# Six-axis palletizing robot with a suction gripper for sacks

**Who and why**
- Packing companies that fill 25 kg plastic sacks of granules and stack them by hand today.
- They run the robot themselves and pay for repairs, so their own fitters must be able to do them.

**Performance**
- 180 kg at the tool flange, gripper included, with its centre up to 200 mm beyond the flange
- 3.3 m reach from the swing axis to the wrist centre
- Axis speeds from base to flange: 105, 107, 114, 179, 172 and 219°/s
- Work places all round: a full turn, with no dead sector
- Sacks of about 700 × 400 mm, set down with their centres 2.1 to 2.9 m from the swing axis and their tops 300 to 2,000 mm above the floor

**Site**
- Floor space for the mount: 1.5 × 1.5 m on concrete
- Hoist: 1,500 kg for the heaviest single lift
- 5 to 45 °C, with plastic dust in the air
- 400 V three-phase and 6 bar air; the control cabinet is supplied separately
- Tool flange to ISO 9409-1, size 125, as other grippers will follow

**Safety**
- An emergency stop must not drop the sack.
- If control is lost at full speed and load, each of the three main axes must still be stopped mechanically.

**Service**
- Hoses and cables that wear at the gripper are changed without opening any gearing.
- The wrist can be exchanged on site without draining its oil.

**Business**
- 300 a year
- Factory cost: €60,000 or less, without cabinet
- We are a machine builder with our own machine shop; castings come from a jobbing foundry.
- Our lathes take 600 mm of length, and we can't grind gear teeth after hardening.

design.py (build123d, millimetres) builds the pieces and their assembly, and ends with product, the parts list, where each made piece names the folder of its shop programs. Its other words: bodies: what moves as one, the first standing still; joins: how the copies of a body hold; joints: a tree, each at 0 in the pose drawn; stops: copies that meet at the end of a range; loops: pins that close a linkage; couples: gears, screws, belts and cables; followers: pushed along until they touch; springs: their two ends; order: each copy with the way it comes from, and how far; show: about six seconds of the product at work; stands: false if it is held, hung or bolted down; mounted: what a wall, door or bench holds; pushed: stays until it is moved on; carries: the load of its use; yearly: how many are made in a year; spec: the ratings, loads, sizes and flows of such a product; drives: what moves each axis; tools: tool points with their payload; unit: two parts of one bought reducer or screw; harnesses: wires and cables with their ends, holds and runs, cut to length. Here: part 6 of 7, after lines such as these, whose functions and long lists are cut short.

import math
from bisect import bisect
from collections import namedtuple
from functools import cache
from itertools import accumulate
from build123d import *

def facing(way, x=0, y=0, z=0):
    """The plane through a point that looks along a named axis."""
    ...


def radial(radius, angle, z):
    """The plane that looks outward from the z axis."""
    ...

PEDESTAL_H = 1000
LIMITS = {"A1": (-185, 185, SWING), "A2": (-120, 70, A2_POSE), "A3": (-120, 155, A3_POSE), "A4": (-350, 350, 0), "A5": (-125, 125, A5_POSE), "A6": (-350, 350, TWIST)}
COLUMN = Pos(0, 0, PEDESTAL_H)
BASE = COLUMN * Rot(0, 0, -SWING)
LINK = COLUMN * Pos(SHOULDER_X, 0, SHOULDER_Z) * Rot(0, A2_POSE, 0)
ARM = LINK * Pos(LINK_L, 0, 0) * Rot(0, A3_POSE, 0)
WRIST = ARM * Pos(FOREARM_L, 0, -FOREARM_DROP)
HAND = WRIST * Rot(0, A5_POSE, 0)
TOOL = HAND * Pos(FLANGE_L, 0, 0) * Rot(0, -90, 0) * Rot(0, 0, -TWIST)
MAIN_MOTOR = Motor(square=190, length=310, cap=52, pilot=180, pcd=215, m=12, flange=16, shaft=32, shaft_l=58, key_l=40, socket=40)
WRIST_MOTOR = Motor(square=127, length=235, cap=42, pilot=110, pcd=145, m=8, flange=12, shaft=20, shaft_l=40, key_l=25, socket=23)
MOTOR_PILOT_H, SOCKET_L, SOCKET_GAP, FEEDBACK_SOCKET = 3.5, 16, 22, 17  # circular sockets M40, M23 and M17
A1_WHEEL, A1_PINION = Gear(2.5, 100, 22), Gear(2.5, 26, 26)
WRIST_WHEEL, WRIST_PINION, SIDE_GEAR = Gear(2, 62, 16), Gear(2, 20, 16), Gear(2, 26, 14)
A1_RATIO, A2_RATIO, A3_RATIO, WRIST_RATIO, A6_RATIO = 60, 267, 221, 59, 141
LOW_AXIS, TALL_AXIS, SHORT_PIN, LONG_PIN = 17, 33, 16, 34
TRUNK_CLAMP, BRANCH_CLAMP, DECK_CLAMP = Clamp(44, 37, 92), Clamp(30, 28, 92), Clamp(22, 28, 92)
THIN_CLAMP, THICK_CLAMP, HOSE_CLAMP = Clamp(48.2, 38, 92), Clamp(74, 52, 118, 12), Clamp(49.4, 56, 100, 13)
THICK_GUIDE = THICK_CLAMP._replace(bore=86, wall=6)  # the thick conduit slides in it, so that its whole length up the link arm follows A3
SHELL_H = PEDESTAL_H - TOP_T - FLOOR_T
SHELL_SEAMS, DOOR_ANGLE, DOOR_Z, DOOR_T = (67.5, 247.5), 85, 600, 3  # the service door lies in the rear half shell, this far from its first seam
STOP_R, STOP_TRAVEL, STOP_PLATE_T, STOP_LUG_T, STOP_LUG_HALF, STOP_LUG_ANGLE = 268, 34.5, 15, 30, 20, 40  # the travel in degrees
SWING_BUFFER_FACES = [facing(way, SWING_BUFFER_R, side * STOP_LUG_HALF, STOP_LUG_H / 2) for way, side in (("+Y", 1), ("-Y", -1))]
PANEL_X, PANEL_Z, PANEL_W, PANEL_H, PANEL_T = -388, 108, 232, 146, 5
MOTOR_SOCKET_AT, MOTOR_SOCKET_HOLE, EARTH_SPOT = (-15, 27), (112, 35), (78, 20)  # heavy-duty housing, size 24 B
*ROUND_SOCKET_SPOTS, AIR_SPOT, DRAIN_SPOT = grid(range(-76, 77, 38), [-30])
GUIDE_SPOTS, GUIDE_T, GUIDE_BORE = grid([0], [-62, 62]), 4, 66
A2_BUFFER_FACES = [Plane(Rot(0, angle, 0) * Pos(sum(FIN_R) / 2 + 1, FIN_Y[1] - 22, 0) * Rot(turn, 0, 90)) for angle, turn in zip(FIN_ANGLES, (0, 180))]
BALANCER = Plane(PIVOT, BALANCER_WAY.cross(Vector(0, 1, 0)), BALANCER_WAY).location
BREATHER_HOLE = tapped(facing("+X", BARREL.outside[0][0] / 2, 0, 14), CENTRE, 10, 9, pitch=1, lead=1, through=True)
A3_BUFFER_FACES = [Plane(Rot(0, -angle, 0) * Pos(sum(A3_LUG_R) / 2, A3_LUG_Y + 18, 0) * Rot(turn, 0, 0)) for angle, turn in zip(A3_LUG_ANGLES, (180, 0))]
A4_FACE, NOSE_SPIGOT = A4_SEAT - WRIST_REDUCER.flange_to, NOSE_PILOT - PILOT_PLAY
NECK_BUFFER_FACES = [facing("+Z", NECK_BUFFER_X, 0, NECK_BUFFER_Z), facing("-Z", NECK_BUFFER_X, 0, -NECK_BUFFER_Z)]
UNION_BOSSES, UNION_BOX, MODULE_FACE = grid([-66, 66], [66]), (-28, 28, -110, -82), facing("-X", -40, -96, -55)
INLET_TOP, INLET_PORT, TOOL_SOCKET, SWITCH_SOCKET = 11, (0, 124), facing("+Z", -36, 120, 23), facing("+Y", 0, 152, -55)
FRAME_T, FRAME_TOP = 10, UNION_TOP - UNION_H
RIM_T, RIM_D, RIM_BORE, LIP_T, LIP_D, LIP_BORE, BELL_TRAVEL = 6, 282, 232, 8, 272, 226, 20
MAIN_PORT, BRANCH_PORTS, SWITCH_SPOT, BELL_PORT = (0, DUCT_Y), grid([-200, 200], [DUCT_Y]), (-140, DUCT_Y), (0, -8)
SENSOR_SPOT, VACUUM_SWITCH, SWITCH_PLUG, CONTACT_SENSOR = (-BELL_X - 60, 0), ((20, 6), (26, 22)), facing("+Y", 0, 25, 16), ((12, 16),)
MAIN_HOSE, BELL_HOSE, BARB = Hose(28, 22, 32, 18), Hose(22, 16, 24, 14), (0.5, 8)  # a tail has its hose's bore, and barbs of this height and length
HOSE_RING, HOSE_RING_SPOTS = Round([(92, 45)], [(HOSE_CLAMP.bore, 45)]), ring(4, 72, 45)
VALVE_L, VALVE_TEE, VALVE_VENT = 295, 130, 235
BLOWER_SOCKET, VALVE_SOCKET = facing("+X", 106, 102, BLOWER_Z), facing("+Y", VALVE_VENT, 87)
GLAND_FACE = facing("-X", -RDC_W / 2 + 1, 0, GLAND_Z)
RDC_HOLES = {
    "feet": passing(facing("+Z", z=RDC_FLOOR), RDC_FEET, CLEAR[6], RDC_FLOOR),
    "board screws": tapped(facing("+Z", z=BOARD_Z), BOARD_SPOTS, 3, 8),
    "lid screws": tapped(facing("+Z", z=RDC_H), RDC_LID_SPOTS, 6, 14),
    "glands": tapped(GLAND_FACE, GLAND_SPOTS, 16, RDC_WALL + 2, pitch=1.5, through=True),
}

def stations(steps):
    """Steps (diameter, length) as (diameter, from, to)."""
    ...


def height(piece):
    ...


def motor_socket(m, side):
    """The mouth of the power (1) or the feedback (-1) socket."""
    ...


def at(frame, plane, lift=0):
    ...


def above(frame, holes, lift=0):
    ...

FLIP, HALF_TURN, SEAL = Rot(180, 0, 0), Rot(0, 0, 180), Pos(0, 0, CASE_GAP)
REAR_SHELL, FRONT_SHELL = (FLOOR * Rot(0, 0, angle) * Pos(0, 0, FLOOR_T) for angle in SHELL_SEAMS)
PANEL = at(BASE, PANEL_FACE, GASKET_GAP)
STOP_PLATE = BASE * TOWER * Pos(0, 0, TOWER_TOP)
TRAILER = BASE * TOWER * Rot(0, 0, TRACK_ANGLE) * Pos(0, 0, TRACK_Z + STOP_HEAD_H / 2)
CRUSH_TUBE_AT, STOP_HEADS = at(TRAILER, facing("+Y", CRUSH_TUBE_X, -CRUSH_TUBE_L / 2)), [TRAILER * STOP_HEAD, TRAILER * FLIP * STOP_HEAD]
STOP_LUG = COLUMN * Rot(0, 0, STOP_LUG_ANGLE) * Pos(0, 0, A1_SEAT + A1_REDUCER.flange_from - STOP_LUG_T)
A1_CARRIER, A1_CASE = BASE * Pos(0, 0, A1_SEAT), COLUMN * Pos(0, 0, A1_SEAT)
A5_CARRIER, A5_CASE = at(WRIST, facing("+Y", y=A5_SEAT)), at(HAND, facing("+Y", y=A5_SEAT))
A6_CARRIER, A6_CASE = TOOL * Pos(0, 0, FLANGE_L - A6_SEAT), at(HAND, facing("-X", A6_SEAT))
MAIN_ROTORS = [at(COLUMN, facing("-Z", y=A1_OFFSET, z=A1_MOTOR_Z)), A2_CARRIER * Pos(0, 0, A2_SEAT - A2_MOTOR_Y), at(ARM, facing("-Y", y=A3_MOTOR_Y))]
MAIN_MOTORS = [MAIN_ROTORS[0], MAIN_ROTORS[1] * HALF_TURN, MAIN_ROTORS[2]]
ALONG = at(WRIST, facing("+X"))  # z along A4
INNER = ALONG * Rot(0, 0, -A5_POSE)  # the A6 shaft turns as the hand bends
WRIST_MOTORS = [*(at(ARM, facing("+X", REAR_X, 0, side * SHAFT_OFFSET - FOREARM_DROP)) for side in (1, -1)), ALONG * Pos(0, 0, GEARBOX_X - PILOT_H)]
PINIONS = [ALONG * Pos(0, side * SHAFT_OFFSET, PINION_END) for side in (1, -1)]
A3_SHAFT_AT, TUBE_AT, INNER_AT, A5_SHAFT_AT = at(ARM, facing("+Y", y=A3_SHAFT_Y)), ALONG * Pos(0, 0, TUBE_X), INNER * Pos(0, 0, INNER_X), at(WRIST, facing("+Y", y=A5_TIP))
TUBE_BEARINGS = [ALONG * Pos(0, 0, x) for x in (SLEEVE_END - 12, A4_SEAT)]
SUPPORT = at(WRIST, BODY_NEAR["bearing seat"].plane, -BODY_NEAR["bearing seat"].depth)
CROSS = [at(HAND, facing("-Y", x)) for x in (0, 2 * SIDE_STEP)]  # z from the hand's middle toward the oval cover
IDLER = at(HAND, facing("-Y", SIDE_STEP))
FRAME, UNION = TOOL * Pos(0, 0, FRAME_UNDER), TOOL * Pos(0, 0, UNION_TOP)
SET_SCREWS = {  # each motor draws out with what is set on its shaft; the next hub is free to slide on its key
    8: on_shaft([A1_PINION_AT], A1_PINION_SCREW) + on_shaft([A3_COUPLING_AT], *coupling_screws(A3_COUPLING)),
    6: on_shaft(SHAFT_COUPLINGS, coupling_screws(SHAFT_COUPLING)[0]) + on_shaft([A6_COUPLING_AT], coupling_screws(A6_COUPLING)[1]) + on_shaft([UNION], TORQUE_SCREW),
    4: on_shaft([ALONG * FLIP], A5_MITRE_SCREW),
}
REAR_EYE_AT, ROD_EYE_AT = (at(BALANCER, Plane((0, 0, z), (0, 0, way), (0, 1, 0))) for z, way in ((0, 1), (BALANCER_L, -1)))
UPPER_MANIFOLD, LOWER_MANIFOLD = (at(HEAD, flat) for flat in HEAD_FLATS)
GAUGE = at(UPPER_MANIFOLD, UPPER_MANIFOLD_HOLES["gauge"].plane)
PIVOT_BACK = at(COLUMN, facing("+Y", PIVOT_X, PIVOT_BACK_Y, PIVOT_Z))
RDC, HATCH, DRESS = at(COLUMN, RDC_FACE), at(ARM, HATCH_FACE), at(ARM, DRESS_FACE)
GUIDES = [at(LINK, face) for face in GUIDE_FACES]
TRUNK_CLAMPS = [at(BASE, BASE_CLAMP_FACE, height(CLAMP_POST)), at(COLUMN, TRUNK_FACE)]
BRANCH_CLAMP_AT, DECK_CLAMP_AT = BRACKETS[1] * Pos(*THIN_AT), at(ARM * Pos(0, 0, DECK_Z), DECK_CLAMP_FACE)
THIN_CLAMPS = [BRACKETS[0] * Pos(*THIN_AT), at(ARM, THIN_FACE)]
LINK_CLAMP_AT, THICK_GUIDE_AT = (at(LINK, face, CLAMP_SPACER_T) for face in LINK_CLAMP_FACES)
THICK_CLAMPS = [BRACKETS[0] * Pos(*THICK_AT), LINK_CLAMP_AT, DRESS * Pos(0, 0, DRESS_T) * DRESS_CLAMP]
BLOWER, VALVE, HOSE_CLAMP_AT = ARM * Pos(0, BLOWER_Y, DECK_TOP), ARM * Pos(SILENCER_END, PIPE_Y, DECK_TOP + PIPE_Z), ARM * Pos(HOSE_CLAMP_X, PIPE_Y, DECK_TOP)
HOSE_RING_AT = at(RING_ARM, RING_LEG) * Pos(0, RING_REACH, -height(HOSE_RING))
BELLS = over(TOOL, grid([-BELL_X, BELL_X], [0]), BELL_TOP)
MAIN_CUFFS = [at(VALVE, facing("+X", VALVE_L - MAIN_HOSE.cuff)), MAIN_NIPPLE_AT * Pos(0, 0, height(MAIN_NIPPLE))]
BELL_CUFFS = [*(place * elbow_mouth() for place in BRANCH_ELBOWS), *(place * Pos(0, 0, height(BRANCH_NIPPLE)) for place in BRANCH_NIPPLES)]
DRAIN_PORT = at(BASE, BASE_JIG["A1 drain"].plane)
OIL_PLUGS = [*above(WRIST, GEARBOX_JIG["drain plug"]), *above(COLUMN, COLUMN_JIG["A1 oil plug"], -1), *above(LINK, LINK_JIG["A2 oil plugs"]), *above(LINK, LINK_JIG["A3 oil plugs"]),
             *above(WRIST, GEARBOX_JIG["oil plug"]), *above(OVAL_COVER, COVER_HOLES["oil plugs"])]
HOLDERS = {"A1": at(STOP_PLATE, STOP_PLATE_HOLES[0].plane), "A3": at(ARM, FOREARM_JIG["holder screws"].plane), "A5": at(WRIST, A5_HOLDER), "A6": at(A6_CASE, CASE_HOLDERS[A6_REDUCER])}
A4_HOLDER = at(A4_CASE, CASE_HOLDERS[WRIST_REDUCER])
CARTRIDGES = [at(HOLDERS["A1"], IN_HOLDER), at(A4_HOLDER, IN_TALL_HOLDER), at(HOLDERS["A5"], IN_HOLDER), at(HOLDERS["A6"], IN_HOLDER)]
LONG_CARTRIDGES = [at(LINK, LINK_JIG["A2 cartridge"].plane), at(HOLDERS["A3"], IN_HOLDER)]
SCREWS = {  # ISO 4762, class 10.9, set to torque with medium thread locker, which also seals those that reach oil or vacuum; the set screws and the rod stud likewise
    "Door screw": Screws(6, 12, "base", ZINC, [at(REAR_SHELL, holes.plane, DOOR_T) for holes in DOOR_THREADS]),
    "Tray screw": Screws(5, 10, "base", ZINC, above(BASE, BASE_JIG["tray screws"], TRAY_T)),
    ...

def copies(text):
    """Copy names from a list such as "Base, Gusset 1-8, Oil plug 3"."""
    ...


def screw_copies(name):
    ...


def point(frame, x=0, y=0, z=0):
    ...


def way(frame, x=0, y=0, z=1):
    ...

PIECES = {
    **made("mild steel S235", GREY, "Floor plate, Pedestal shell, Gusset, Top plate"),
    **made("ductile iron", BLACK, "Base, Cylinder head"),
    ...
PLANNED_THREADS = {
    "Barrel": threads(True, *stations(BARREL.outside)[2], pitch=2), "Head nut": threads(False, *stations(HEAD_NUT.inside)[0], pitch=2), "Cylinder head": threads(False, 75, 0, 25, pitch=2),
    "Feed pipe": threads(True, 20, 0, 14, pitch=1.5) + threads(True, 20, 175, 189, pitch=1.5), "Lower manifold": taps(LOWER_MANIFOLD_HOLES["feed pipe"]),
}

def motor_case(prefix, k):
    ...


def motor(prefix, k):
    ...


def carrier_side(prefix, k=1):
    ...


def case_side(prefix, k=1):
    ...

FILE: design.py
def reducer(prefix, k=1):
    return f"{case_side(prefix, k)}, {carrier_side(prefix, k)}, {prefix} input {k}"


def bearing(prefix, k):
    return f"{prefix} inner ring {k}, {prefix} outer ring {k}"


BODIES = {
    "base": "Floor plate",
    "trailing stop": "Trailing stop 1-2, Crush tube",
    "column": f"Column, {case_side('A1')}, A1 O-ring, Cable tube seal, Stop lug, Swing buffer 1-2, A1 motor O-ring, Carrier O-ring 1, Shaft seal 1, {motor_case('Main', '1-2')}, Main motor front bearing 1-2, {carrier_side('A2')}, Oil plug 2, "
              "Eye inner ring 1, Pin spacer 1, Rear pin, Retainer, Cable bracket 1-2, Trunk clamp 2, Branch clamp, Thin clamp 1, Thick clamp 1, Resolver box, Box seal 1-4, Resolver board, Lid gasket, Resolver lid, Gland 1-7",
    "A1 input": "A1 input, A1 wheel",
    "A1 rotor": "Main motor rotor 1, A1 pinion, Set screw M8 1",
    "link arm": f"Link arm, {case_side('A2')}, A2 O-ring, {case_side('A3')}, A3 O-ring, Stop buffer 1-2, Oil plug 3-6, Long zeroing cartridge 1, Eye inner ring 2, Pin spacer 2-3, Front pin, Thick clamp 2, Thick guide, Clamp spacer 1-2, Guide plate 1-2, Grip grommet, Guide grommet",
    "A2 rotor": "Main motor rotor 2, A2 input",
    "cylinder": "Barrel, Rear eye, Cylinder base, Breather, Cylinder head, Head nut, Head O-ring, Rod seal 1-2, Rod wiper, Port ring 1-3, Rod gaiter, Gaiter clip, Eye outer ring 1, Eye circlip 1, Upper manifold, Lower manifold, Port seal 1-2, Upper accumulator, Feed pipe, Lower accumulator, Gauge, Gauge dial, Filling valve, Rupture disc",
    "piston": "Piston rod, Piston, Piston seal 1-2, Piston O-ring, Gaiter cuff, Cuff clip, Rod stud, Rod eye, Eye outer ring 2, Eye circlip 2",
    "forearm": f"Forearm, {carrier_side('A3')}, {motor_case('Main', 3)}, Main motor front bearing 3, {motor_case('Wrist', '1-3')}, Wrist motor front bearing 1-3, Stop buffer 3-4, Wrist gear housing, Pinion outer ring 1-4, "
               f"{case_side('Wrist')}, Gearbox O-ring, A6 motor O-ring, Pinion seal 1-2, Carrier O-ring 2, Shaft seal 2, A3 washer 1-14, Oil plug 1, Oil plug 7, Gauge holder 2, Long zeroing cartridge 2, Tall gauge holder, Zeroing cartridge 2, Thin clamp 2, Deck clamp, Thick clamp 3, Dress plate, Hatch, Hatch grommet 1-2, Deck post 1-4, Blower deck, Blower, Vacuum valve, Main hose cuff 1, Main hose clip 1, Hose clamp",
    "A3 rotor": "Main motor rotor 3, A3 coupling, Set screw M8 2-3, A3 shaft, Key 10x8 1-2, A3 input",
    "wrist": f"Wrist body, {carrier_side('Wrist', 1)}, {carrier_side('Wrist', 2)}, Neck buffer 1-2, Neck sleeve, Tube outer ring 1-2, Support outer ring, Support seal, Carrier O-ring 3-4, Gauge holder 3, Zeroing cartridge 3",
    "A4 input": "Wrist input 1, A4 wheel",
    "A4 rotor": "Wrist motor rotor 1, Shaft tube 1, Shaft end 1-2, Coupling O-ring 1-2, Set screw M6 1, Set screw M6 3, Key 6x6 1, Shaft coupling 1, Shaft coupling 3, A4 pinion, Pinion inner ring 1-2, Pinion circlip 1",
    "hand": f"Swing housing, {case_side('Wrist', 2)}, Wrist O-ring, {case_side('A6')}, A6 O-ring, Oval cover, Wrist cap, Trunnion 1-2, Support inner ring, Side outer ring 1-4, Side inner ring 5, Idler pin, Idler circlip, Keeper, Cover gasket, Oil plug 8-9, Gauge holder 4, Zeroing cartridge 4, "
            "Ring post 1-2, Ring arm, Hose ring, Ring washer 1-4, Torque rod, Set screw M6 6, Union stator, Union stator box, Main nipple, Main hose cuff 2, Main hose clip 2",
    "A5 input": "Wrist input 2, A5 shaft, A5 mitre wheel, Tube circlip 4",
    "A5 tube": "A5 tube, A5 wheel, A5 mitre pinion, Set screw M4 1, Tube inner ring 1-2, Tube circlip 1-3, Quill outer ring",
    "A5 rotor": "Wrist motor rotor 2, Shaft tube 2, Shaft end 3-4, Coupling O-ring 3-4, Set screw M6 2, Set screw M6 4, Key 6x6 2, Shaft coupling 2, Shaft coupling 4, A5 pinion, Pinion inner ring 3-4, Pinion circlip 2",
    "tool": f"Tool flange, {carrier_side('A6')}, Stem flange, Tool dowel, Stem tube, Stem foot, Union rotor, Union rotor box, Union O-ring, Gripper frame, Distributor gasket, Distributor, "
            "Branch elbow 1-2, Bell hose cuff 1-2, Bell hose clip 1-2, Vacuum switch, Contact sensor, Guide bush 1-8, Bush circlip 1-8, Bell spring 1-8, Sack",
    "A6 input": "A6 input, A6 mitre pinion 2, Shim 6, Gear circlip 6",
    "outer cross shaft": "Cross shaft 2, A6 mitre wheel 2, Shim 4, Gear circlip 2, Gear circlip 4, Side inner ring 3-4, Shim 2, Side gear 2",
    "idler": "Idler, Side outer ring 5",
    "inner cross shaft": "Cross shaft 1, A6 mitre wheel 1, Shim 3, Gear circlip 1, Gear circlip 3, Side inner ring 1-2, Shim 1, Side gear 1",
    "A6 rotor": "Wrist motor rotor 3, A6 coupling, Set screw M6 5, A6 shaft, Key 4x4, Quill inner ring, A6 mitre pinion 1, Shim 5, Gear circlip 5",
    "inner bell": "Suction bell 1, Bell rim 1, Suction lip 1, Guide rod 1-4, Collar 1-4, Branch nipple 1, Nipple nut 1, Bell hose cuff 3, Bell hose clip 3",
    "outer bell": "Suction bell 2, Bell rim 2, Suction lip 2, Guide rod 5-8, Collar 5-8, Branch nipple 2, Nipple nut 2, Bell hose cuff 4, Bell hose clip 4",
}
JOINS = {  # each piece on the left with each on the right
    "weld": [("Pedestal shell, Rear shell", "Floor plate, Top plate"), ("Rear shell", "Pedestal shell, Gusset 3-6"), ("Pedestal shell", "Gusset 1-2, Gusset 7-8"), ("Floor plate", "Gusset 1-8"),
             ("Cylinder base", "Rear eye, Barrel"), ("Stem tube", "Stem flange, Stem foot"), ("Shaft tube 1", "Shaft end 1-2"), ("Shaft tube 2", "Shaft end 3-4"),
             ("Crush tube", "Trailing stop 1-2")],  # the crush tube in a jig, by short MAG fillets above and below
    "press": [("Foot pin 1-2", "Top plate"), ("Tool dowel", "Tool flange"), ("Column", "Cable tube seal, Shaft seal 1"), ("Forearm", "Shaft seal 2"),
              ("A4 pinion", "Pinion inner ring 1-2"), ("A5 pinion", "Pinion inner ring 3-4"), ("Wrist gear housing", "Pinion outer ring 1-4, Pinion seal 1-2"), ("Wrist body", "Neck sleeve, Support outer ring, Support seal"),
              ("Neck sleeve", "Tube outer ring 1-2"), ("A5 tube", "Tube inner ring 1-2"), ("A5 mitre pinion", "Quill outer ring"), ("A6 shaft", "Quill inner ring"),
              ("Swing housing", "Trunnion 1-2, Idler pin"), ("Trunnion 1", "Support inner ring, Side outer ring 1-2"), ("Trunnion 2", "Side outer ring 3-4"), ("Idler", "Side outer ring 5"), ("Idler pin", "Side inner ring 5"),
              ("Cross shaft 1", "Side inner ring 1-2"), ("Cross shaft 2", "Side inner ring 3-4"),
              ("A3 shaft", "Key 10x8 1-2"), ("A4 pinion", "Key 6x6 1"), ("A5 pinion", "Key 6x6 2"), ("A6 shaft", "Key 4x4"),
              ("Rear eye", "Eye outer ring 1"), ("Rod eye", "Eye outer ring 2"), ("Front pin", "Eye inner ring 2"), ("Gripper frame", "Guide bush 1-8")],
    "glue": [(f"Bell rim {k}", f"Suction lip {k}, Suction bell {k}") for k in (1, 2)],  # an elastic adhesive, which seals too
    "snap": [("Pinion circlip 1", "A4 pinion"), ("Pinion circlip 2", "A5 pinion"), ("Tube circlip 1-3", "A5 tube"), ("Tube circlip 4", "A5 shaft"), ("Idler circlip", "Idler pin"), ("Eye circlip 1", "Rear eye"), ("Eye circlip 2", "Rod eye"),
             *((f"Gear circlip {k}, Gear circlip {k + 2}", f"Cross shaft {k}") for k in (1, 2)), ("Gear circlip 5", "A6 shaft"), ("Gear circlip 6", "A6 input"), *((f"Bush circlip {k}", f"Guide bush {k}") for k in range(1, 9))],
    "clamp": [("Gaiter clip", "Rod gaiter"), ("Rod gaiter", "Cylinder head"), ("Gaiter cuff", "Cuff clip, Piston rod"), ("Main hose cuff 1", "Main hose clip 1, Vacuum valve"), ("Main hose cuff 2", "Main hose clip 2, Main nipple"),
              *((f"Bell hose cuff {k}", f"Bell hose clip {k}, {tail}") for k, tail in enumerate(("Branch elbow 1", "Branch elbow 2", "Branch nipple 1", "Branch nipple 2"), 1))],
}


def hinge(name, on, moves, frame, **more):
    return {"name": name, "type": "hinge", "on": on, "moves": moves, "at": point(frame), "axis": way(frame)} | more


def slide(name, on, moves, frame, low, high):
    return hinge(name, on, moves, frame, type="slide", range=[low, high])


def axis(name, on, moves, frame):
    low, high, pose = LIMITS[name]
    return hinge(name, on, moves, frame, range=[low - pose, high - pose])


A1_STAGE, WRIST_STAGE = A1_WHEEL.teeth / A1_PINION.teeth, WRIST_WHEEL.teeth / WRIST_PINION.teeth
AXES = {"A1": COLUMN, "A2": at(LINK, facing("+Y")), "A3": at(ARM, facing("+Y")), "A4": ALONG, "A5": at(WRIST, facing("+Y")), "A6": at(HAND, facing("+X"))}
GEAR_TRAINS = [  # a shaft, what bears it, its axis; what it follows, the ratio, and the two copies that mesh
    ("A1 input", "column", A1_CASE, "A1", -A1_RATIO, "A1 input, A1 carrier"),
    ("A1 rotor", "column", MAIN_ROTORS[0] * FLIP, "A1 input", -A1_STAGE, "A1 pinion, A1 wheel"),
    ("A2 rotor", "column", AXES["A2"], "A2", -A2_RATIO, "A2 input, A2 case"),
    ("A3 rotor", "forearm", AXES["A3"], "A3", A3_RATIO, "A3 input, A3 carrier"),
    ("A4 input", "forearm", ALONG * Pos(0, 0, A4_FACE), "A4", WRIST_RATIO, "Wrist input 1, Wrist carrier 1"),
    ("A4 rotor", "forearm", PINIONS[0], "A4 input", -WRIST_STAGE, "A4 pinion, A4 wheel"),
    ("A5 input", "hand", A5_CARRIER, "A5", -WRIST_RATIO, "Wrist input 2, Wrist carrier 2"),
    ("A5 tube", "wrist", TUBE_BEARINGS[1], "A5", 1 - WRIST_RATIO, "A5 mitre pinion, A5 mitre wheel"),
    ("A5 rotor", "forearm", PINIONS[1], "A5 tube", -WRIST_STAGE, "A5 pinion, A5 wheel"),
    ("A6 input", "hand", A6_CASE * FLIP, "A6", A6_RATIO, "A6 input, A6 carrier"),
    ("outer cross shaft", "hand", CROSS[1] * FLIP, "A6 input", 1, "A6 mitre wheel 2, A6 mitre pinion 2"),
    ("idler", "hand", IDLER * FLIP, "outer cross shaft", -1, "Idler, Side gear 2"),
    ("inner cross shaft", "hand", CROSS[0] * FLIP, "idler", -1, "Side gear 1, Idler"),
    ("A6 rotor", "forearm", WRIST_MOTORS[2], "inner cross shaft", -1, "A6 mitre pinion 1, A6 mitre wheel 1"),
]
JOINTS = [
    *(axis(name, on, moves, frame) for (name, frame), on, moves in zip(AXES.items(), ("base", "column", "link arm", "forearm", "wrist", "hand"), ("column", "link arm", "forearm", "wrist", "hand", "tool"))),
    *(hinge(name, on, name, frame) for name, on, frame, *_ in GEAR_TRAINS),
    hinge("balancer", "column", "cylinder", REAR_EYE_AT, range=[-11, 6]),
    slide("piston", "cylinder", "piston", BALANCER, -22, 396),  # the balancer moves only as far as A2 takes it, and the piston reaches neither end
    hinge("trailing stop", "base", "trailing stop", STOP_PLATE, range=[-STOP_TRAVEL, STOP_TRAVEL]),
    *(slide(name, "tool", name, place, 0, BELL_TRAVEL) for name, place in zip(("inner bell", "outer bell"), BELLS)),
]


# ---------------------------------------------------------------- order of assembly

def put(text, frame=None, travel=60):
    """A step: the pieces come from the frame's +z, or from its -z if the travel is negative."""
    step = {"put": [text] if text[0] == "@" else copies(text)}
    return step | {"from": way(frame, z=math.copysign(1, travel)), "travel": abs(travel)} if frame else step


def led(text, frame, *moves):
    """A step along several straight moves, from its place outward."""
    return put(text) | {"path": [way(frame, *move) for move in moves]}


def screwed(name):
    return {"put": screw_copies(name), "from": way(SCREWS[name].places[0]), "travel": SCREWS[name].length + 2}


def fed(name, frame):
    """Screws of a ring that lie in a waist: each is led in from outside, toward the frame's z axis."""
    return [put(f"{name} {k}") | {"path": [way(place, z=SCREWS[name].length + 10), way(frame, *(2.5 * v for v in point(frame.inverse() * place)[:2]), 0)]} for k, place in enumerate(SCREWS[name].places, 1)]


def set_screws(m, *numbers):
    return [put(f"Set screw M{m} {k}", SET_SCREWS[m][k - 1], 12) for k in numbers]


def bench(name, *steps):
    return {"group": name, "steps": list(steps)}


def one_by_one(name, places, first=1, travel=30):
    return [put(f"{name} {k}", place, travel) for k, place in enumerate(places, first)]


UP, SIDEWAYS = Pos(), Rot(0, 90, 0)  # SIDEWAYS turns a frame's z onto its x, the side of the keys
ARM_ORDER = [  # on an open stand, where the inside of the base is reached from below
    put("Base"), put("Drain union", DRAIN_PORT),
    bench("column", put("Column"), put("Cable tube seal", UP, -80),
          bench("A1 gear", put(reducer("A1")), put("A1 wheel", UP), screwed("A1 wheel screw"), put("A1 O-ring", UP)), put("@A1 gear", UP, -200),
          screwed("A1 case screw"), put("Stop lug", UP, -60), screwed("Stop lug screw"), *one_by_one("Swing buffer", [at(STOP_LUG, face) for face in SWING_BUFFER_FACES], travel=12)),
    put("A1 carrier O-ring", UP), put("@column", UP, 200), screwed("A1 carrier screw"),
    bench("cable tube", put("Cable tube"), put("Cable tube O-ring", UP, 240)), put("@cable tube", UP, -430), screwed("Cable tube screw"),
    put("Clamp post 1-2", UP, -200), put("Trunk clamp 1", UP, -140), screwed("Base clamp screw"),
    bench("trailing stop", put("Crush tube"), put("Trailing stop 1", CRUSH_TUBE_AT, 30), put("Trailing stop 2", CRUSH_TUBE_AT, -30)),
    led("@trailing stop", TRAILER, (0, 0, 120), (400, 0, 0)), put("Stop plate", UP, 20), screwed("Stop plate screw"),
    bench("A1 motor", put(motor("Main", 1)), put("A1 pinion", MAIN_ROTORS[0]), *set_screws(8, 1), put("A1 motor O-ring", MAIN_ROTORS[0])), put("@A1 motor", UP, 400), screwed("A1 motor screw"),
    bench("link arm", put("Link arm"),
          put("A2 O-ring", AXES["A2"]), put(reducer("A2"), AXES["A2"], 150), screwed("A2 case screw"),
          put("A3 O-ring", AXES["A2"]), put(reducer("A3"), AXES["A2"], 150), screwed("A3 case screw"),
          *one_by_one("Stop buffer", [at(LINK, face) for face in A2_BUFFER_FACES]), screwed("Rear buffer screw"), screwed("Front buffer screw"),
          *(step for k, (guide, side, rubber) in enumerate(zip(GUIDES, ("Lower", "Upper"), ("Grip grommet", "Guide grommet")), 1) for step in (
              bench(f"{side} guide", put(f"Guide plate {k}"), put(rubber, guide)), led(f"@{side} guide", guide, (0, 0, 140), (-250, 0, 0)), screwed(f"{side} guide screw")))),
    put("Shaft seal 1, Carrier O-ring 1", AXES["A2"], -80), put("@link arm", AXES["A2"], -200), screwed("A2 carrier screw"), *one_by_one("Oil plug", OIL_PLUGS[1:6], 2),
    put(motor("Main", 2), AXES["A2"], 200), screwed("A2 motor screw"),
    bench("forearm", put("Forearm"), put("Shaft seal 2", AXES["A3"], -30)), put("Carrier O-ring 2", AXES["A3"]), put("@forearm", AXES["A3"], 200), put("A3 washer 1-14", AXES["A3"], 240), screwed("A3 carrier screw"),
    *one_by_one("Stop buffer", [at(ARM, face) for face in A3_BUFFER_FACES], 3), screwed("Lower buffer screw"), screwed("Upper buffer screw"),
    bench("A3 motor", put("A3 shaft"), put("Key 10x8 1-2", A3_SHAFT_AT * SIDEWAYS), put("A3 coupling", A3_SHAFT_AT), put(motor("Main", 3), A3_SHAFT_AT), *set_screws(8, 2, 3)),
    put("@A3 motor", AXES["A3"], 320), screwed("A3 motor screw"),
    bench("wrist",
          put("Wrist body"), put(bearing("Support", 1), SUPPORT), put("Support seal", SUPPORT),
          bench("drive tube", put("A5 tube"), put(bearing("Tube", 1), ALONG, 40), put("Neck sleeve", ALONG, -320), put(bearing("Tube", 2), ALONG, -150), put("Tube circlip", ALONG, -130),
                put("A5 mitre pinion", ALONG), *set_screws(4, 1), put(bearing("Quill", 1), ALONG, 30), put("A6 shaft", ALONG, -420),
                put("Shim 5", ALONG), put("A6 mitre pinion 1", ALONG), put("Gear circlip 5", ALONG)),
          put("@drive tube", ALONG, -260),
          bench("A4 gear", put(reducer("Wrist", 1)), put("A4 wheel", ALONG, -30), screwed("A4 wheel screw"), put("Carrier O-ring 3", ALONG)), put("@A4 gear", ALONG, -200), *fed("A4 carrier screw", ALONG),
          put("Tube circlip 2", ALONG, -90), put("A5 wheel", ALONG, -90), put("Tube circlip 3", ALONG, -90),
          put("Key 4x4", INNER * SIDEWAYS), put("A6 coupling", ALONG, -40), *set_screws(6, 5),
          bench("wrist gearbox", put("Wrist gear housing"), put("Oil plug 1", OIL_PLUGS[0]), put("Gearbox O-ring", ALONG),
                *(step for k, name in enumerate(("A4 pinion", "A5 pinion"), 1) for step in (
                    put(bearing("Pinion", 2 * k - 1), ALONG, 100), put(name, ALONG, 220), put(bearing("Pinion", 2 * k), ALONG, -60), put(f"Pinion circlip {k}", ALONG, -50),
                    put(f"Pinion seal {k}", ALONG, -50), put(f"Key 6x6 {k}", ALONG * SIDEWAYS), put(f"Shaft coupling {k + 2}", ALONG, -40), *set_screws(6, k + 2)))),
          put("@wrist gearbox", ALONG, -180), screwed("Gearbox screw"), put("A6 motor O-ring", ALONG, -80), put(motor("Wrist", 3), ALONG, -120), screwed("A6 motor screw")),
    put("@wrist", ALONG, 280), *fed("Wrist screw", ALONG),
    *(step for k in (1, 2) for step in (
        bench(f"A{k + 3} shaft", put(f"Shaft tube {k}"), put(f"Shaft end {2 * k - 1}", ALONG, -30), put(f"Shaft end {2 * k}", ALONG, 30),
              put(f"Coupling O-ring {2 * k - 1}", ALONG, -35), put(f"Coupling O-ring {2 * k}", ALONG, 35)), put(f"@A{k + 3} shaft", ALONG, -920),
        bench(f"A{k + 3} motor", put(motor("Wrist", k)), put(f"Shaft coupling {k}", ALONG), *set_screws(6, k)), put(f"@A{k + 3} motor", ALONG, -100))),
    screwed("Rear motor screw"),
    put("Swing housing", AXES["A6"], 260),
    bench("A5 gear", put(reducer("Wrist", 2)), put("A5 shaft", AXES["A5"], 100), screwed("A5 shaft screw"), put("A5 mitre wheel", AXES["A5"], -60), put("Tube circlip 4", AXES["A5"], -30),
          put("Wrist O-ring", AXES["A5"]), put("Carrier O-ring 4", AXES["A5"], -60)),
    put("@A5 gear", AXES["A5"], 120), *fed("A5 carrier screw", at(HAND, facing("+Y", 40))), put("Wrist cap", AXES["A5"]), screwed("Cap screw"),
    put("Idler pin", IDLER),
    *(step for k in (1, 2) for step in (
        bench(f"cross drive {k}", put(f"Trunnion {k}"), put(bearing("Side", 2 * k - 1), IDLER, -20), put(bearing("Side", 2 * k), IDLER, 20), put(f"Cross shaft {k}", IDLER, 80), put(f"Shim {k}", IDLER), put(f"Shim {k + 2}", IDLER, -30),
              put(f"A6 mitre wheel {k}", IDLER, -30), put(f"Gear circlip {k + 2}", IDLER, -30)), put(f"@cross drive {k}", IDLER, 110))),
    put("Keeper", IDLER), screwed("Keeper screw"), put("Side gear 1-2", IDLER), put("Gear circlip 1-2", IDLER),
    bench("idler", put("Idler"), put(bearing("Side", 5), IDLER)), put("@idler", IDLER), put("Idler circlip", IDLER), put("Cover gasket", IDLER), put("Oval cover", IDLER), screwed("Cover screw"),
    bench("A6 gear", put(reducer("A6")), put("Shim 6", A6_CASE), put("A6 mitre pinion 2", A6_CASE), put("Gear circlip 6", A6_CASE), put("A6 O-ring", A6_CASE)), put("@A6 gear", AXES["A6"], 100), screwed("A6 case screw"),
    put("Tool flange", AXES["A6"]), screwed("Flange screw"), put("Tool dowel", AXES["A6"]),
    *one_by_one("Neck buffer", [at(WRIST, face) for face in NECK_BUFFER_FACES]), *one_by_one("Oil plug", OIL_PLUGS[6:], 7),
    *one_by_one("Gauge holder", HOLDERS.values(), travel=10), put("Tall gauge holder", A4_HOLDER, 10), *(screwed(f"{name} holder screw") for name in (*HOLDERS, "A4")),
    *one_by_one("Zeroing cartridge", CARTRIDGES, travel=SHORT_PIN + 2), *one_by_one("Long zeroing cartridge", LONG_CARTRIDGES, travel=LONG_PIN + 2),
    put("Trunk clamp 2", TRUNK_CLAMPS[1] * SIDEWAYS, -300), screwed("Trunk clamp screw"),
    put("Cable bracket 1", AXES["A2"], -60), screwed("Near bracket screw"), put("Cable bracket 2", AXES["A2"]), screwed("Far bracket screw"),
    put("Thick clamp 1, Thin clamp 1, Branch clamp", UP), screwed("Bracket clamp screw"),
    bench("balancer",
          put("Barrel"), put("Cylinder base", BALANCER, -30), put("Rear eye", BALANCER, -30), put(bearing("Eye", 1), REAR_EYE_AT), put("Eye circlip 1", REAR_EYE_AT), put("Breather", at(BALANCER, BREATHER_HOLE.plane), 20),
          bench("rod", put("Cylinder head"), put("Head O-ring", BALANCER, -60), put("Rod seal 1-2", BALANCER), put("Rod wiper", BALANCER), put("Piston rod", BALANCER, 500),
                put("Piston O-ring", BALANCER, -30), put("Piston", BALANCER, -30), put("Piston seal 1-2", BALANCER, -60), screwed("Piston screw"),
                put("Rod gaiter, Gaiter cuff", BALANCER, 280), put("Gaiter clip", BALANCER, 280), put("Cuff clip", BALANCER),
                put("Rod stud", BALANCER), put("Rod eye", BALANCER), put(bearing("Eye", 2), ROD_EYE_AT), put("Eye circlip 2", ROD_EYE_AT)),
          put("Head nut", BALANCER), put("@rod", BALANCER, 480), put("Port seal 1", UPPER_MANIFOLD), put("Port seal 2", LOWER_MANIFOLD),
          bench("upper vessel", put("Upper manifold"), put("Port ring 1", BALANCER, -20), put("Upper accumulator", BALANCER, -40), put("Gauge, Gauge dial", GAUGE), put("Filling valve", UPPER_MANIFOLD)),
          put("@upper vessel", UPPER_MANIFOLD), screwed("Upper manifold screw"),
          bench("lower vessel", put("Lower manifold"), put("Port ring 2", BALANCER, -20), put("Feed pipe", BALANCER, -40), put("Port ring 3", BALANCER, -30), put("Lower accumulator", BALANCER, -40), put("Rupture disc", GAUGE)),
          put("@lower vessel", LOWER_MANIFOLD), screwed("Lower manifold screw"),
          put("Pin spacer 1-2", REAR_EYE_AT, -30), put("Pin spacer 3", REAR_EYE_AT, 30)),
    led("@balancer", BALANCER, (40, 0, -120), (0, 300, 0)) | {"turn": {"at": point(ROD_EYE_AT), "axis": way(ROD_EYE_AT), "angle": -10}},
    put("Rear pin", REAR_EYE_AT, 260), put("Retainer", PIVOT_BACK), screwed("Retainer screw"), put("Front pin", REAR_EYE_AT, 260), screwed("Front pin screw"),
    put("Clamp spacer 1-2", LINK_CLAMP_AT), put("Thick clamp 2, Thick guide", LINK_CLAMP_AT), screwed("Link clamp screw"),
    put("Thin clamp 2", ARM), screwed("Top clamp screw"),
    put("Dress plate", ARM), screwed("Dress plate screw"), put("Thick clamp 3", ARM), screwed("Dress clamp screw"),
    put("Deck post 1-4", ARM), bench("deck", put("Blower deck"), put("Deck clamp", ARM, -30), screwed("Deck clamp screw")), put("@deck", ARM),
    screwed("Deck screw"), put("Blower", ARM), screwed("Blower screw"), put("Vacuum valve", ALONG, 120), put("Main hose cuff 1", ALONG), put("Main hose clip 1", ALONG), put("Hose clamp", ARM), screwed("Hose clamp screw"),
    put("Resolver box", RDC), put("Box seal 1-4", RDC), screwed("Box screw"), put("Gland 1-7", at(RDC, GLAND_FACE), 20), put("Resolver board", RDC), screwed("Board screw"),
    put("Panel gasket", PANEL),
    bench("panel", put("Connector panel"), put("Motor socket, Round socket 1-2, Blower socket, Air coupling, Drain coupling", PANEL), screwed("Socket screw"), screwed("Earth stud"), put("Earth nut", PANEL)), put("@panel", PANEL), screwed("Panel screw"),
    put("Cable tray", UP, -60), screwed("Tray screw"),
    put("Lid gasket", RDC), put("Resolver lid", RDC), screwed("Lid screw"),
    bench("hatch", put("Hatch"), put("Hatch grommet 1-2", HATCH)), put("@hatch", HATCH), screwed("Hatch screw"),
]

ORDER = [
    put("Floor plate"), put("Rear shell", UP), put("Pedestal shell", UP, SHELL_H), put("Gusset 1-8", UP, SHELL_H), put("Top plate", UP), put("Foot pin 1-2", UP),
    bench("arm", *ARM_ORDER), put("@arm", UP, PEDESTAL_H), put("Foot washer 1-8", UP, 20), put("Foot bolt 1-8", UP),
    put("Pedestal door", at(REAR_SHELL, radial(0, DOOR_ANGLE, 0))), *one_by_one("Door screw", SCREWS["Door screw"].places),
    bench("stem", put("Stem flange"), put("Stem tube", UP, -30), put("Stem foot", UP, -30)), put("@stem", UP, -60), *fed("Tool screw", TOOL),
    bench("ring", put("Ring arm"), put("Hose ring", HOSE_RING_AT, -30), put("Ring washer 1-4", HOSE_RING_AT, -30), screwed("Hose ring screw"), put("Torque rod", UP, -30), screwed("Torque rod screw")),
    put("Ring post 1-2", UP, -50), put("@ring", at(TOOL, facing("+Y"))), screwed("Ring arm screw"),
    bench("gripper",
          put("Gripper frame"), put("Guide bush 1-8", UP, -60), put("Bush circlip 1-8", UP, 30), put("Union O-ring", UP), put("Union rotor, Union stator, Union rotor box, Union stator box", UP), screwed("Frame screw"),
          put("Distributor gasket", UP, -60), put("Distributor", UP, -60), screwed("Distributor screw"), put("Main nipple, Branch elbow 1-2, Vacuum switch, Contact sensor", UP),
          put("Main hose cuff 2", UP, 40), put("Main hose clip 2", UP, 40), *one_by_one("Bell hose cuff", BELL_CUFFS[:2]), *one_by_one("Bell hose clip", BELL_CUFFS[:2]),
          *(step for k, side in enumerate(("Inner", "Outer"), 1) for step in (
              bench(f"{side} bell", put(f"Suction bell {k}"), put(f"Branch nipple {k}", UP), put(f"Nipple nut {k}", UP, -60), put(f"Bell hose cuff {k + 2}", UP), put(f"Bell hose clip {k + 2}", UP), put(f"Guide rod {4 * k - 3}-{4 * k}", UP), screwed(f"{side} rod screw"),
                    put(f"Bell rim {k}", UP, -30), put(f"Suction lip {k}", UP, -30), put(f"Bell spring {4 * k - 3}-{4 * k}", UP, 110)),
              put(f"@{side} bell", UP, -120), put(f"Collar {4 * k - 3}-{4 * k}", UP), screwed(f"{side} collar screw")))),
    put("@gripper", UP, -60), *fed("Union screw", TOOL), *set_screws(6, 6),
    put("Sack", UP, -100),
]


# ---------------------------------------------------------------- wiring
# The cabinet holds the main switch, a fuse or breaker for every rail, the drives, the brake outputs and the two-channel stop circuit, which takes the torque off every drive. It feeds the base's panel:
#   drives A1 to A3, 400 V, 21 A (48 A peak) at 1.33 N m/A: the motor socket's 40 A pins 1 to 9, 6 mm2 cables that bear 23 A in the trunk;  A4 to A6, 400 V, 7.5 A (15 A peak) at 1.07 N m/A: its 16 A pins 10 to 18, 1.5 mm2 cables
#   brakes, 24 V, 1.2 A and 0.7 A each: one output a brake, its 16 A pins 22 to 33, a pair beside each motor cable
#   resolver board, 24 V, 0.3 A, and its RS-422 link: round socket 1, data cable; the board feeds each resolver and motor thermometer by an eight-core cable
#   blower, 400 V, 3.4 A, from a motor starter that a stop leaves on, with a battery supply that carries it through a stop when the mains fails: blower socket, blower cable
#   tool inputs and outputs, 24 V, 0.7 A: round socket 2, one cable to the vent valve, one to the vacuum switch and the contact sensor
#   air, 6 bar, to blow the sack off: air coupling, 8 mm hose to the vent valve
#   protective earth: earth stud, wires to base, column and link arm; a core from the motor socket's earth bar to each motor, and one to the blower, always on the leading PE contact
# Conduits and hoses follow the whole range of every axis: the thick conduit slides in its guide, the vacuum hose loops over A4 and A5, and air and tool signals cross A6 in the rotary union.
# Hose and tool cable wear, and come off at two clips and two plugs.

DATA_NETS = ("+24V", "TX_P", "RX_P", "GND", "TX_N", "RX_N")  # on a six-way plug, which fits none of the resolvers' eight-way sockets
BOX_LEAD = 78
PAIRS = (("white", "brown"), ("green", "yellow"), ("grey", "pink"), ("blue", "red"))  # DIN 47100; a twisted pair takes a pin in each of the plug's two rows
M12_COLOURS = ("brown", "white", "blue", "black")  # IEC 60947-5-2
POWER_COLOURS = ("brown", "black", "grey")
POWER_PINS = {40: ("U", "V", "W", "+", "-"), 23: ("1", "2", "6", "4", "5")}  # three phases and the brake on the standard inserts M40 and M23, beside their PE contact


def resolver_nets(k):
    bridge = (k + 1) // 2  # each of the board's three amplifiers excites two resolvers
    return f"REF{bridge}_P", f"SIN{k}", f"COS{k}", f"TEMP{k}", f"REF{bridge}_N", f"SIN{k}_N", f"COS{k}_N", "GND"


def end(copy, by, frame, **more):
    return {"on": copy, "by": by, "at": point(frame), "out": way(frame)} | more


def hold(copy, frame, z=0, along=(1, 0, 0)):
    return {"by": copy, "at": point(frame, z=z), "along": way(frame, *along)}


def through(frame, *points):
    return [point(frame, *p) for p in points]


def covered(cover, *via):
    return {"via": list(via), "cover": cover}


def motor_end(k, side):
    size, m, place = ("Main", MAIN_MOTOR, MAIN_MOTORS[k - 1]) if k < 4 else ("Wrist", WRIST_MOTOR, WRIST_MOTORS[k - 4])
    return end(f"{size} motor housing-{(k - 1) % 3 + 1}", f"M{m.socket} 6" if side > 0 else f"M{FEEDBACK_SOCKET} 8", at(place, motor_socket(m, side)), keyed=f"marked A{k}")


def panel_end(copy, by, spot, depth, **more):
    return end("Connector panel-1", by, PANEL * Pos(*spot, PANEL_T - depth) * FLIP, drawn=copy, **more)


def board_ends(*numbers):
    return {f"J{k}": {"board": "Resolver board-1", "ref": f"J{k}", "fitted_in_place": True, "keyed": "each lies behind its own gland"} for k in numbers}


def glands(*numbers):
    return {f"gland {k}": hold(f"Gland-{k}", above(RDC, RDC_HOLES["glands"])[k - 1], 12, (0, 0, 1)) for k in numbers}


def power_pins(k):
    return POWER_PINS[(MAIN_MOTOR if k < 4 else WRIST_MOTOR).socket]


def motor_cable(k):
    size, d, amps = ("6 PTFE", 11.4, 21) if k < 4 else ("1.5", 9, 7.5)
    phases = [[f"{phase}{k}", str(n), pin, colour, amps] for n, (phase, pin, colour) in enumerate(zip("UVW", power_pins(k), POWER_COLOURS), 3 * k - 2)]
    return {"kind": f"4x{size} screened robot cable", "d": d, "from": "X30", "to": f"M{k}", "cores": [*phases, ["PE", f"PE{k}", "PE", "green-yellow", 0]]}


def blower_cable():
    phases = [[phase, pin, pin, colour, 3.4] for phase, pin, colour in zip(("L1", "L2", "L3"), POWER_PINS[23], POWER_COLOURS)]
    return {"kind": "4x1.5 robot cable", "d": 9, "from": "X71", "to": "blower", "cores": [*phases, ["PE", "PE", "PE", "green-yellow", 0]]}


def brake_cable(k):
    cores = [[net, str(n), pin, colour, 1.2 if k < 4 else 0.7] for n, (net, pin, colour) in enumerate(zip((f"BRAKE{k}", f"BRAKE{k}_0V"), power_pins(k)[3:], ("red", "blue")), 20 + 2 * k)]
    return {"kind": "2x0.75 robot cable", "d": 5.6, "from": "X30", "to": f"M{k}", "cores": cores}


def signal_cores(nets, colours, amps, first=0):
    return [[net, str(first + n), str(n), colour, amps] for n, (net, colour) in enumerate(zip(nets, colours), 1) if net]


def paired_cable(start, stop, nets, amps):
    cores = signal_cores(nets, [pair[row] for row in (0, 1) for pair in PAIRS[:len(nets) // 2]], amps)
    return {"kind": f"{len(cores)}x0.25 screened twisted-pair robot cable", "d": 6.8, "from": start, "to": stop, "cores": cores}


def signal_cable(start, stop, nets, d, amps, first=0):
    cores = signal_cores(nets, M12_COLOURS, amps, first)
    return {"kind": f"{len(cores)}x0.25 screened robot cable", "d": d, "from": start, "to": stop, "cores": cores}


def resolver_cable(k):
    return paired_cable(f"J{k}", f"R{k}", resolver_nets(k), 0.03)


def inline_plug(side, mate):
    """One of the pair under the deck at which the tool cable parts."""
    return {"body": "forearm", "by": "M12 4", "at": point(ARM, 610, -60, 140), "out": way(ARM, side, 0, 0), "mates": mate}


TOOL_NETS = ("IO_24V", "VACUUM", "IO_0V", "CONTACT")
HARNESSES = [
    {"name": "Cable set", "after": "Board screw-1",
     "ends": {"X30": panel_end("Motor socket-1", "heavy-duty 39", MOTOR_SOCKET_AT, 18, amps=40, fitted_in_place=True),
              **{name: panel_end(f"Round socket-{k + 1}", "M23 8", ROUND_SOCKET_SPOTS[2 * k], 10, keyed=f"coding {k + 1}", fitted_in_place=True) for k, name in enumerate(("X31", "X72"))},
              "X71": panel_end("Blower socket-1", "M23 6", ROUND_SOCKET_SPOTS[1], 10, fitted_in_place=True),
              "air in": end("Air coupling-1", "fitting", PANEL * Pos(*AIR_SPOT, PANEL_T - 16) * FLIP),
              "earth": end("Earth stud-1", "ring M8", PANEL * Pos(*EARTH_SPOT) * Rot(-90, 0, 0), row=way(PANEL, z=-1)),
              "column earth": end("Far bracket screw-1", "ring M10", SCREWS["Far bracket screw"].places[0] * SIDEWAYS * FLIP, row=[0, 1, 0]),
              "base earth": end("Cable tube screw-2", "ring M6", SCREWS["Cable tube screw"].places[1] * Rot(-90, 0, 0), row=[0, 0, -1]),
              "link earth": end("Lower guide screw-1", "ring M6", SCREWS["Lower guide screw"].places[0] * SIDEWAYS, row=way(GUIDES[0])),
              **{f"M{k}": motor_end(k, 1) for k in range(1, 7)}, **{f"R{k}": motor_end(k, -1) for k in range(3, 7)}, **board_ends(3, 4, 5, 6, 7),
              "blower": end("Blower-1", "M23 6", at(BLOWER, BLOWER_SOCKET)), "valve": end("Vacuum valve-1", "M12 4", at(VALVE, VALVE_SOCKET)),
              "air out": end("Vacuum valve-1", "fitting", at(VALVE, facing("+X", VALVE_VENT + 22, 55))), "X73": inline_plug(-1, "Wrist hose.X73")},
     "holds": {**{f"trunk {k}": hold(f"Trunk clamp-{k}", place, TRUNK_CLAMP.height) for k, place in enumerate(TRUNK_CLAMPS, 1)},
               **{f"thin {k}": hold(f"Thin clamp-{k}", place, THIN_CLAMP.height) for k, place in enumerate(THIN_CLAMPS, 1)},
               **{f"thick {k}": hold(f"Thick clamp-{k}", place, THICK_CLAMP.height) for k, place in enumerate(THICK_CLAMPS, 1)},
               "guide 1": hold("Grip grommet-1", GUIDES[0], GUIDE_T / 2, (0, 0, 1)),  # the conduit slides in the upper grommet, so that its whole length in the link arm takes the twist of A3
               "fork": {"at": point(TRUNK_CLAMPS[1], -37, 0, TRUNK_CLAMP.height), "along": way(TRUNK_CLAMPS[1], 1, 0, 0)},
               "conduits": {"at": point(COLUMN, -362, -52, 484), "along": [-0.5, -0.866, 0]},
               "branch": hold("Branch clamp-1", BRANCH_CLAMP_AT, BRANCH_CLAMP.height), "deck": hold("Deck clamp-1", DECK_CLAMP_AT, DECK_CLAMP.height), **glands(3, 4, 5, 6, 7)},
     "runs": [
         *([name, length, "trunk 1"] for name, length in (("X31", 365), ("X71", 375), ("X72", 385), ("air in", 395), ("earth", 510))), covered("ties", "X30", 375, "trunk 1"), ["earth", 400, *through(BASE, (-345, -72, 148), (-290, -76, 118), (-200, -90, 140), (-80, -100, 172)), "base earth"],
         ["trunk 1", 1500, *through(BASE, (45, 200, 70), (180, 195, 45), (270, 75, 35), (255, -75, 35), (150, -135, 35), (55, -80, 45), (5, -10, 120), (0, 0, 200)),  # the loose cables lie in a loop inside the base
          *through(COLUMN, (10, 0, 390), (-30, 0, 470), (-120, 0, 492)), "trunk 2", 37, "fork", 104, "conduits"],
         covered("braid", "fork", 690, *through(COLUMN, (-345, 65, 485), (-370, 170, 480), (-310, 290, 475), (-160, 337, 473)), "branch"),
         ["branch", 330, *through(COLUMN, (-110, 330, 460), (-170, 300, 410)), "column earth"],
         ["branch", 610, *through(COLUMN, (170, 330, 520), (275, 270, 660), (265, 170, 715)), "M1"],
         ["branch", 620, *through(COLUMN, (300, 350, 520)), "M2"],
         ["branch", 420, *through(COLUMN, (130, 290, 520), (170, 180, 578)), "gland 3", BOX_LEAD, "J3"],
         ["branch", 410, *through(COLUMN, (130, 290, 505), (170, 180, 552)), "gland 4", BOX_LEAD, "J4"],
         ["branch", 405, *through(COLUMN, (130, 290, 493), (170, 180, 527)), "gland 5", BOX_LEAD, "J5"],
         ["branch", 400, *through(COLUMN, (130, 290, 482), (170, 180, 501)), "gland 6", BOX_LEAD, "J6"],
         ["branch", 400, *through(COLUMN, (130, 290, 470), (170, 180, 475)), "gland 7", BOX_LEAD, "J7"],
         covered("conduit 36", "conduits", 570, *through(COLUMN, (-375, -165, 455), (-300, -280, 445), (-160, -325, 468)), "thin 1",
                 960, *through(COLUMN, (278, -305, 457), (454, -300, 419), (615, -300, 453), (708, -295, 545)), "guide 1",
                 1900, *through(LINK, (600, -315, 0), (1100, -330, 0), (1172, -330, 0), (1280, -335, 15), (1365, -330, -10), (1407, -320, -98)), *through(ARM, (285, -215, 145)), "thin 2"),
         ["guide 1", 175, *through(GUIDES[0], (5, -5, 35), (45, -35, 35), (55, -60, 14)), "link earth"],
         ["thin 2", 580, *through(ARM, (295, 120, 145), (290, 290, 90), (240, 400, 20)), "M3"],
         ["thin 2", 590, *through(ARM, (290, 120, 145), (275, 290, 80), (220, 400, 10)), "R3"],
         ["thin 2", 570, *through(ARM, (320, 110, 140), (420, 240, 60), (510, 220, -10)), "M6"],
         ["thin 2", 590, *through(ARM, (315, 110, 135), (410, 220, 35), (505, 200, -50)), "R6"],
         covered("braid", "thin 2", 250, "deck"),
         ["deck", 710, *through(ARM, (0, 145, 150), (-200, 200, 130), (-340, 245, 90)), "M4"],
         ["deck", 710, *through(ARM, (0, 140, 150), (-200, 185, 115), (-345, 215, 60)), "R4"],
         ["deck", 790, *through(ARM, (0, 150, 140), (-180, 195, 70), (-330, 245, -70)), "M5"],
         ["deck", 790, *through(ARM, (0, 145, 135), (-180, 180, 55), (-335, 215, -95)), "R5"],
         covered("conduit 56", "conduits", 740, *through(COLUMN, (-400, -205, 500), (-340, -350, 495), (-180, -410, 490)), "thick 1",
                 910, *through(COLUMN, (339, -410, 485), (549, -440, 548), (700, -475, 660)), "thick 2",
                 2010, *through(THICK_GUIDE_AT, (-200, 0, THICK_GUIDE.height), (0, 0, THICK_GUIDE.height)), *through(LINK, (1243, -529, -68), (1306, -593, -199), (1317, -638, -370), (1301, -588, -484), (1306, -416, -496)), "thick 3"),
         ["thick 3", 730, *through(ARM, (420, -30, 148), (450, 80, 155), (440, 170, 185), (360, 200, 310), (260, 150, 390)), "blower"],
         ["thick 3", 530, *through(ARM, (425, -30, 140), (480, 70, 140), (505, 160, 165), (495, 200, 220)), "valve"],
         ["thick 3", 520, *through(ARM, (435, -40, 150), (530, 30, 155), (610, 90, 190), (600, 70, 250)), "air out"],
         ["thick 3", 220, *through(ARM, (425, -85, 138), (470, -55, 138)), "X73"]],
     "wires": [["PE", f"{start}.1", f"{stop}.1", f"{size} mm2 green-yellow flex", 0] for start, stop, size in (("earth", "base earth", 10), ("earth", "column earth", 10), ("column earth", "link earth", 6))],
     "cables": [*map(motor_cable, range(1, 7)), *map(brake_cable, range(1, 7)), *map(resolver_cable, range(3, 7)), paired_cable("X31", "J7", DATA_NETS, 0.3),
                signal_cable("X72", "X73", TOOL_NETS, 5.2, 0.2), signal_cable("X72", "valve", ("VENT", "", "VENT_0V"), 4.6, 0.5, 4),
                blower_cable(), {"kind": "PU hose 8x6", "d": 8, "from": "air in", "to": "air out"}]},
    {"name": "Wrist hose",
     "ends": {"X73": inline_plug(1, "Cable set.X73"), "tool": end("Union stator-1", "M12 4", at(UNION, TOOL_SOCKET)),
              **{name: end(copy, "fitting", cuff * Pos(0, 0, MAIN_HOSE.cuff)) for name, copy, cuff in zip(("suction", "nipple"), ("Vacuum valve-1", "Main nipple-1"), MAIN_CUFFS)}},
     "holds": {"hose clamp": hold("Hose clamp-1", HOSE_CLAMP_AT, HOSE_CLAMP.height), "hose ring": hold("Hose ring-1", HOSE_RING_AT, height(HOSE_RING) / 2, (0, 0, 1))},
     "runs": [covered("grey sleeve", "X73", 455, *through(ARM, (705, -105, 140), (640, -170, 200), (565, -110, 275)), "hose clamp"),
              covered("sleeve", "suction", 76, "hose clamp"),
              covered("grey conduit 37", "hose clamp", 2040, *through(COLUMN, (1983, -102, 1571), (2241, -359, 1346), (2422, -591, 1125), (2466, -594, 987), (2381, -328, 952), (2251, -9, 966)), "hose ring"),
              covered("grey conduit 37", "hose ring", 100, "nipple"),
              ["hose ring", 102, "tool"]],
     "cables": [signal_cable("X73", "tool", TOOL_NETS, 5.2, 0.2), {"kind": f"grey PU hose {MAIN_HOSE.d}x{MAIN_HOSE.bore}", "colour": "grey", "d": MAIN_HOSE.d, "from": "suction", "to": "nipple"}]},
    {"name": "A1 drain hose", "after": "Board screw-1", "holds": {},
     "ends": {"sump": end("Drain union-1", "fitting", DRAIN_PORT * Pos(0, 0, 20)), "panel": end("Drain coupling-1", "fitting", PANEL * Pos(*DRAIN_SPOT, PANEL_T - 16) * FLIP)},
     "runs": [["sump", 450, *through(BASE, (-30, -100, 100), (-180, -115, 82)), "panel"]], "cables": [{"kind": "PU hose 8x6", "d": 8, "from": "sump", "to": "panel"}]},
    {"name": "A1 resolver cable", "after": "Board screw-1", "ends": {"R1": motor_end(1, -1), **board_ends(1)}, "holds": glands(1), "runs": [["R1", 190, "gland 1", BOX_LEAD, "J1"]], "cables": [resolver_cable(1)]},
    {"name": "A2 resolver cable", "after": "Board screw-1", "ends": {"R2": motor_end(2, -1), **board_ends(2)}, "holds": glands(2),
     "runs": [["R2", 595, *through(COLUMN, (400, 280, 600), (230, 235, 608), (205, 175, 610)), "gland 2", BOX_LEAD, "J2"]], "cables": [resolver_cable(2)]},
    {"name": "Sensor cable", "holds": {},
     "ends": {"union": end("Union rotor box-1", "M12 4", at(UNION, MODULE_FACE)),
              "sensor": end("Contact sensor-1", "M12 4", FRAME * Pos(*SENSOR_SPOT, FRAME_T + stations(CONTACT_SENSOR)[-1][2]), exit=way(TOOL, -0.6, -0.8, 0))},
     "runs": [["union", 250, *through(FRAME, (-190, -96, 28), (-245, -80, 34)), "sensor"]], "cables": [signal_cable("union", "sensor", ("IO_24V", "", "IO_0V", "CONTACT"), 4.6, 0.05)]},
    {"name": "Switch cable", "holds": {},
     "ends": {"union": end("Union rotor-1", "M12 4", at(UNION, SWITCH_SOCKET), exit=way(TOOL, -1, 0, 0)),
              "switch": end("Vacuum switch-1", "M12 4", at(FRAME * Pos(*SWITCH_SPOT, FRAME_T), SWITCH_PLUG), exit=way(TOOL, 1, 0, 0))},
     "runs": [["union", 130, "switch"]], "cables": [signal_cable("union", "switch", ("IO_24V", "VACUUM", "IO_0V"), 4.6, 0.05)]},
    *({"name": f"{name} bell hose", "holds": {},
       "ends": {part: end(f"Branch {tail}-{k + 1}", "fitting", BELL_CUFFS[n] * Pos(0, 0, BELL_HOSE.cuff)) for part, tail, n in (("frame", "elbow", k), ("bell", "nipple", k + 2))},
       "runs": [covered("grey spiral", "frame", 196, *through(TOOL, (side * 185, 55, -226), (side * 174, 10, -245), (side * 170, -8, -290)), "bell")],
       "cables": [{"kind": f"PU hose {BELL_HOSE.d}x{BELL_HOSE.bore} grey", "d": BELL_HOSE.d, "from": "frame", "to": "bell"}]} for k, (name, side) in enumerate((("Inner", -1), ("Outer", 1)))),
]

PAYLOAD, BALANCER_BAR = 180, 335
DRIVES = {  # motor; rated N m at the joint, held or up to 1900 rpm of the motor, and peak; degrees a second. The balancer leaves A2 at most 5600 N m to hold, or 5900 at 5 C
    "A1": ("Main", 1, 5000, 10000, 105), "A2": ("Main", 2, 6300, 14000, 107), "A3": ("Main", 3, 4800, 9000, 114),
    "A4": ("Wrist", 1, 1200, 2400, 179), "A5": ("Wrist", 2, 1150, 2300, 172), "A6": ("Wrist", 3, 700, 1400, 219),
}
COUPLED = {"A5": {"with": "A4"}, "A6": {"with": "A5"}}  # the wrist is a differential: the controller adds -3.1 turns of the A5 motor for a turn of A4, and of the A6 motor +1 for a turn of A4 and -1 for a turn of A5

product = {
    "name": "Six-axis palletizing robot with sack gripper",
    "yearly": 300,
    "pieces": {name: piece | ({"threads": PLANNED_THREADS[name]} if name in PLANNED_THREADS else {}) for name, piece in PIECES.items()},
    "bodies": {body: copies(text) + [copy for name, s in SCREWS.items() if s.body == body for copy in screw_copies(name)] for body, text in BODIES.items()},
    "joins": [[a, b, how] for how, pairs in JOINS.items() for left, right in pairs for a in copies(left) for b in copies(right)],
    "joints": JOINTS,
    "loops": [{"between": ["piston", "link arm"], "at": point(ROD_EYE_AT), "axis": way(ROD_EYE_AT)}],
    "couples": [{"follows": name, "drive": drive, "ratio": ratio, "between": copies(pair)} | ({"unit": True} if "carrier" in pair or "case" in pair else {}) for name, _, _, drive, ratio, pair in GEAR_TRAINS],
    "followers": [{"joint": "trailing stop", "between": copies(f"Trailing stop {head}, Swing buffer {buffer}"), "pushed": True} for head, buffer in ((1, 2), (2, 1))],
    "stops": [  # the axes' ranges are the controller's; the buffers of A1, A2, A3 and A5 lie a few degrees beyond
        *({"joint": "trailing stop", "at": end, "between": copies(f"Trailing stop {head}, Stop plate")} for head, end in ((2, -STOP_TRAVEL), (1, STOP_TRAVEL))),
        *({"joint": name, "at": end, "between": copies(f"{part} {k}, Guide bush {k}")} for name, k in (("inner bell", 1), ("outer bell", 5)) for end, part in ((0, "Collar"), (BELL_TRAVEL, "Guide rod"))),
    ],
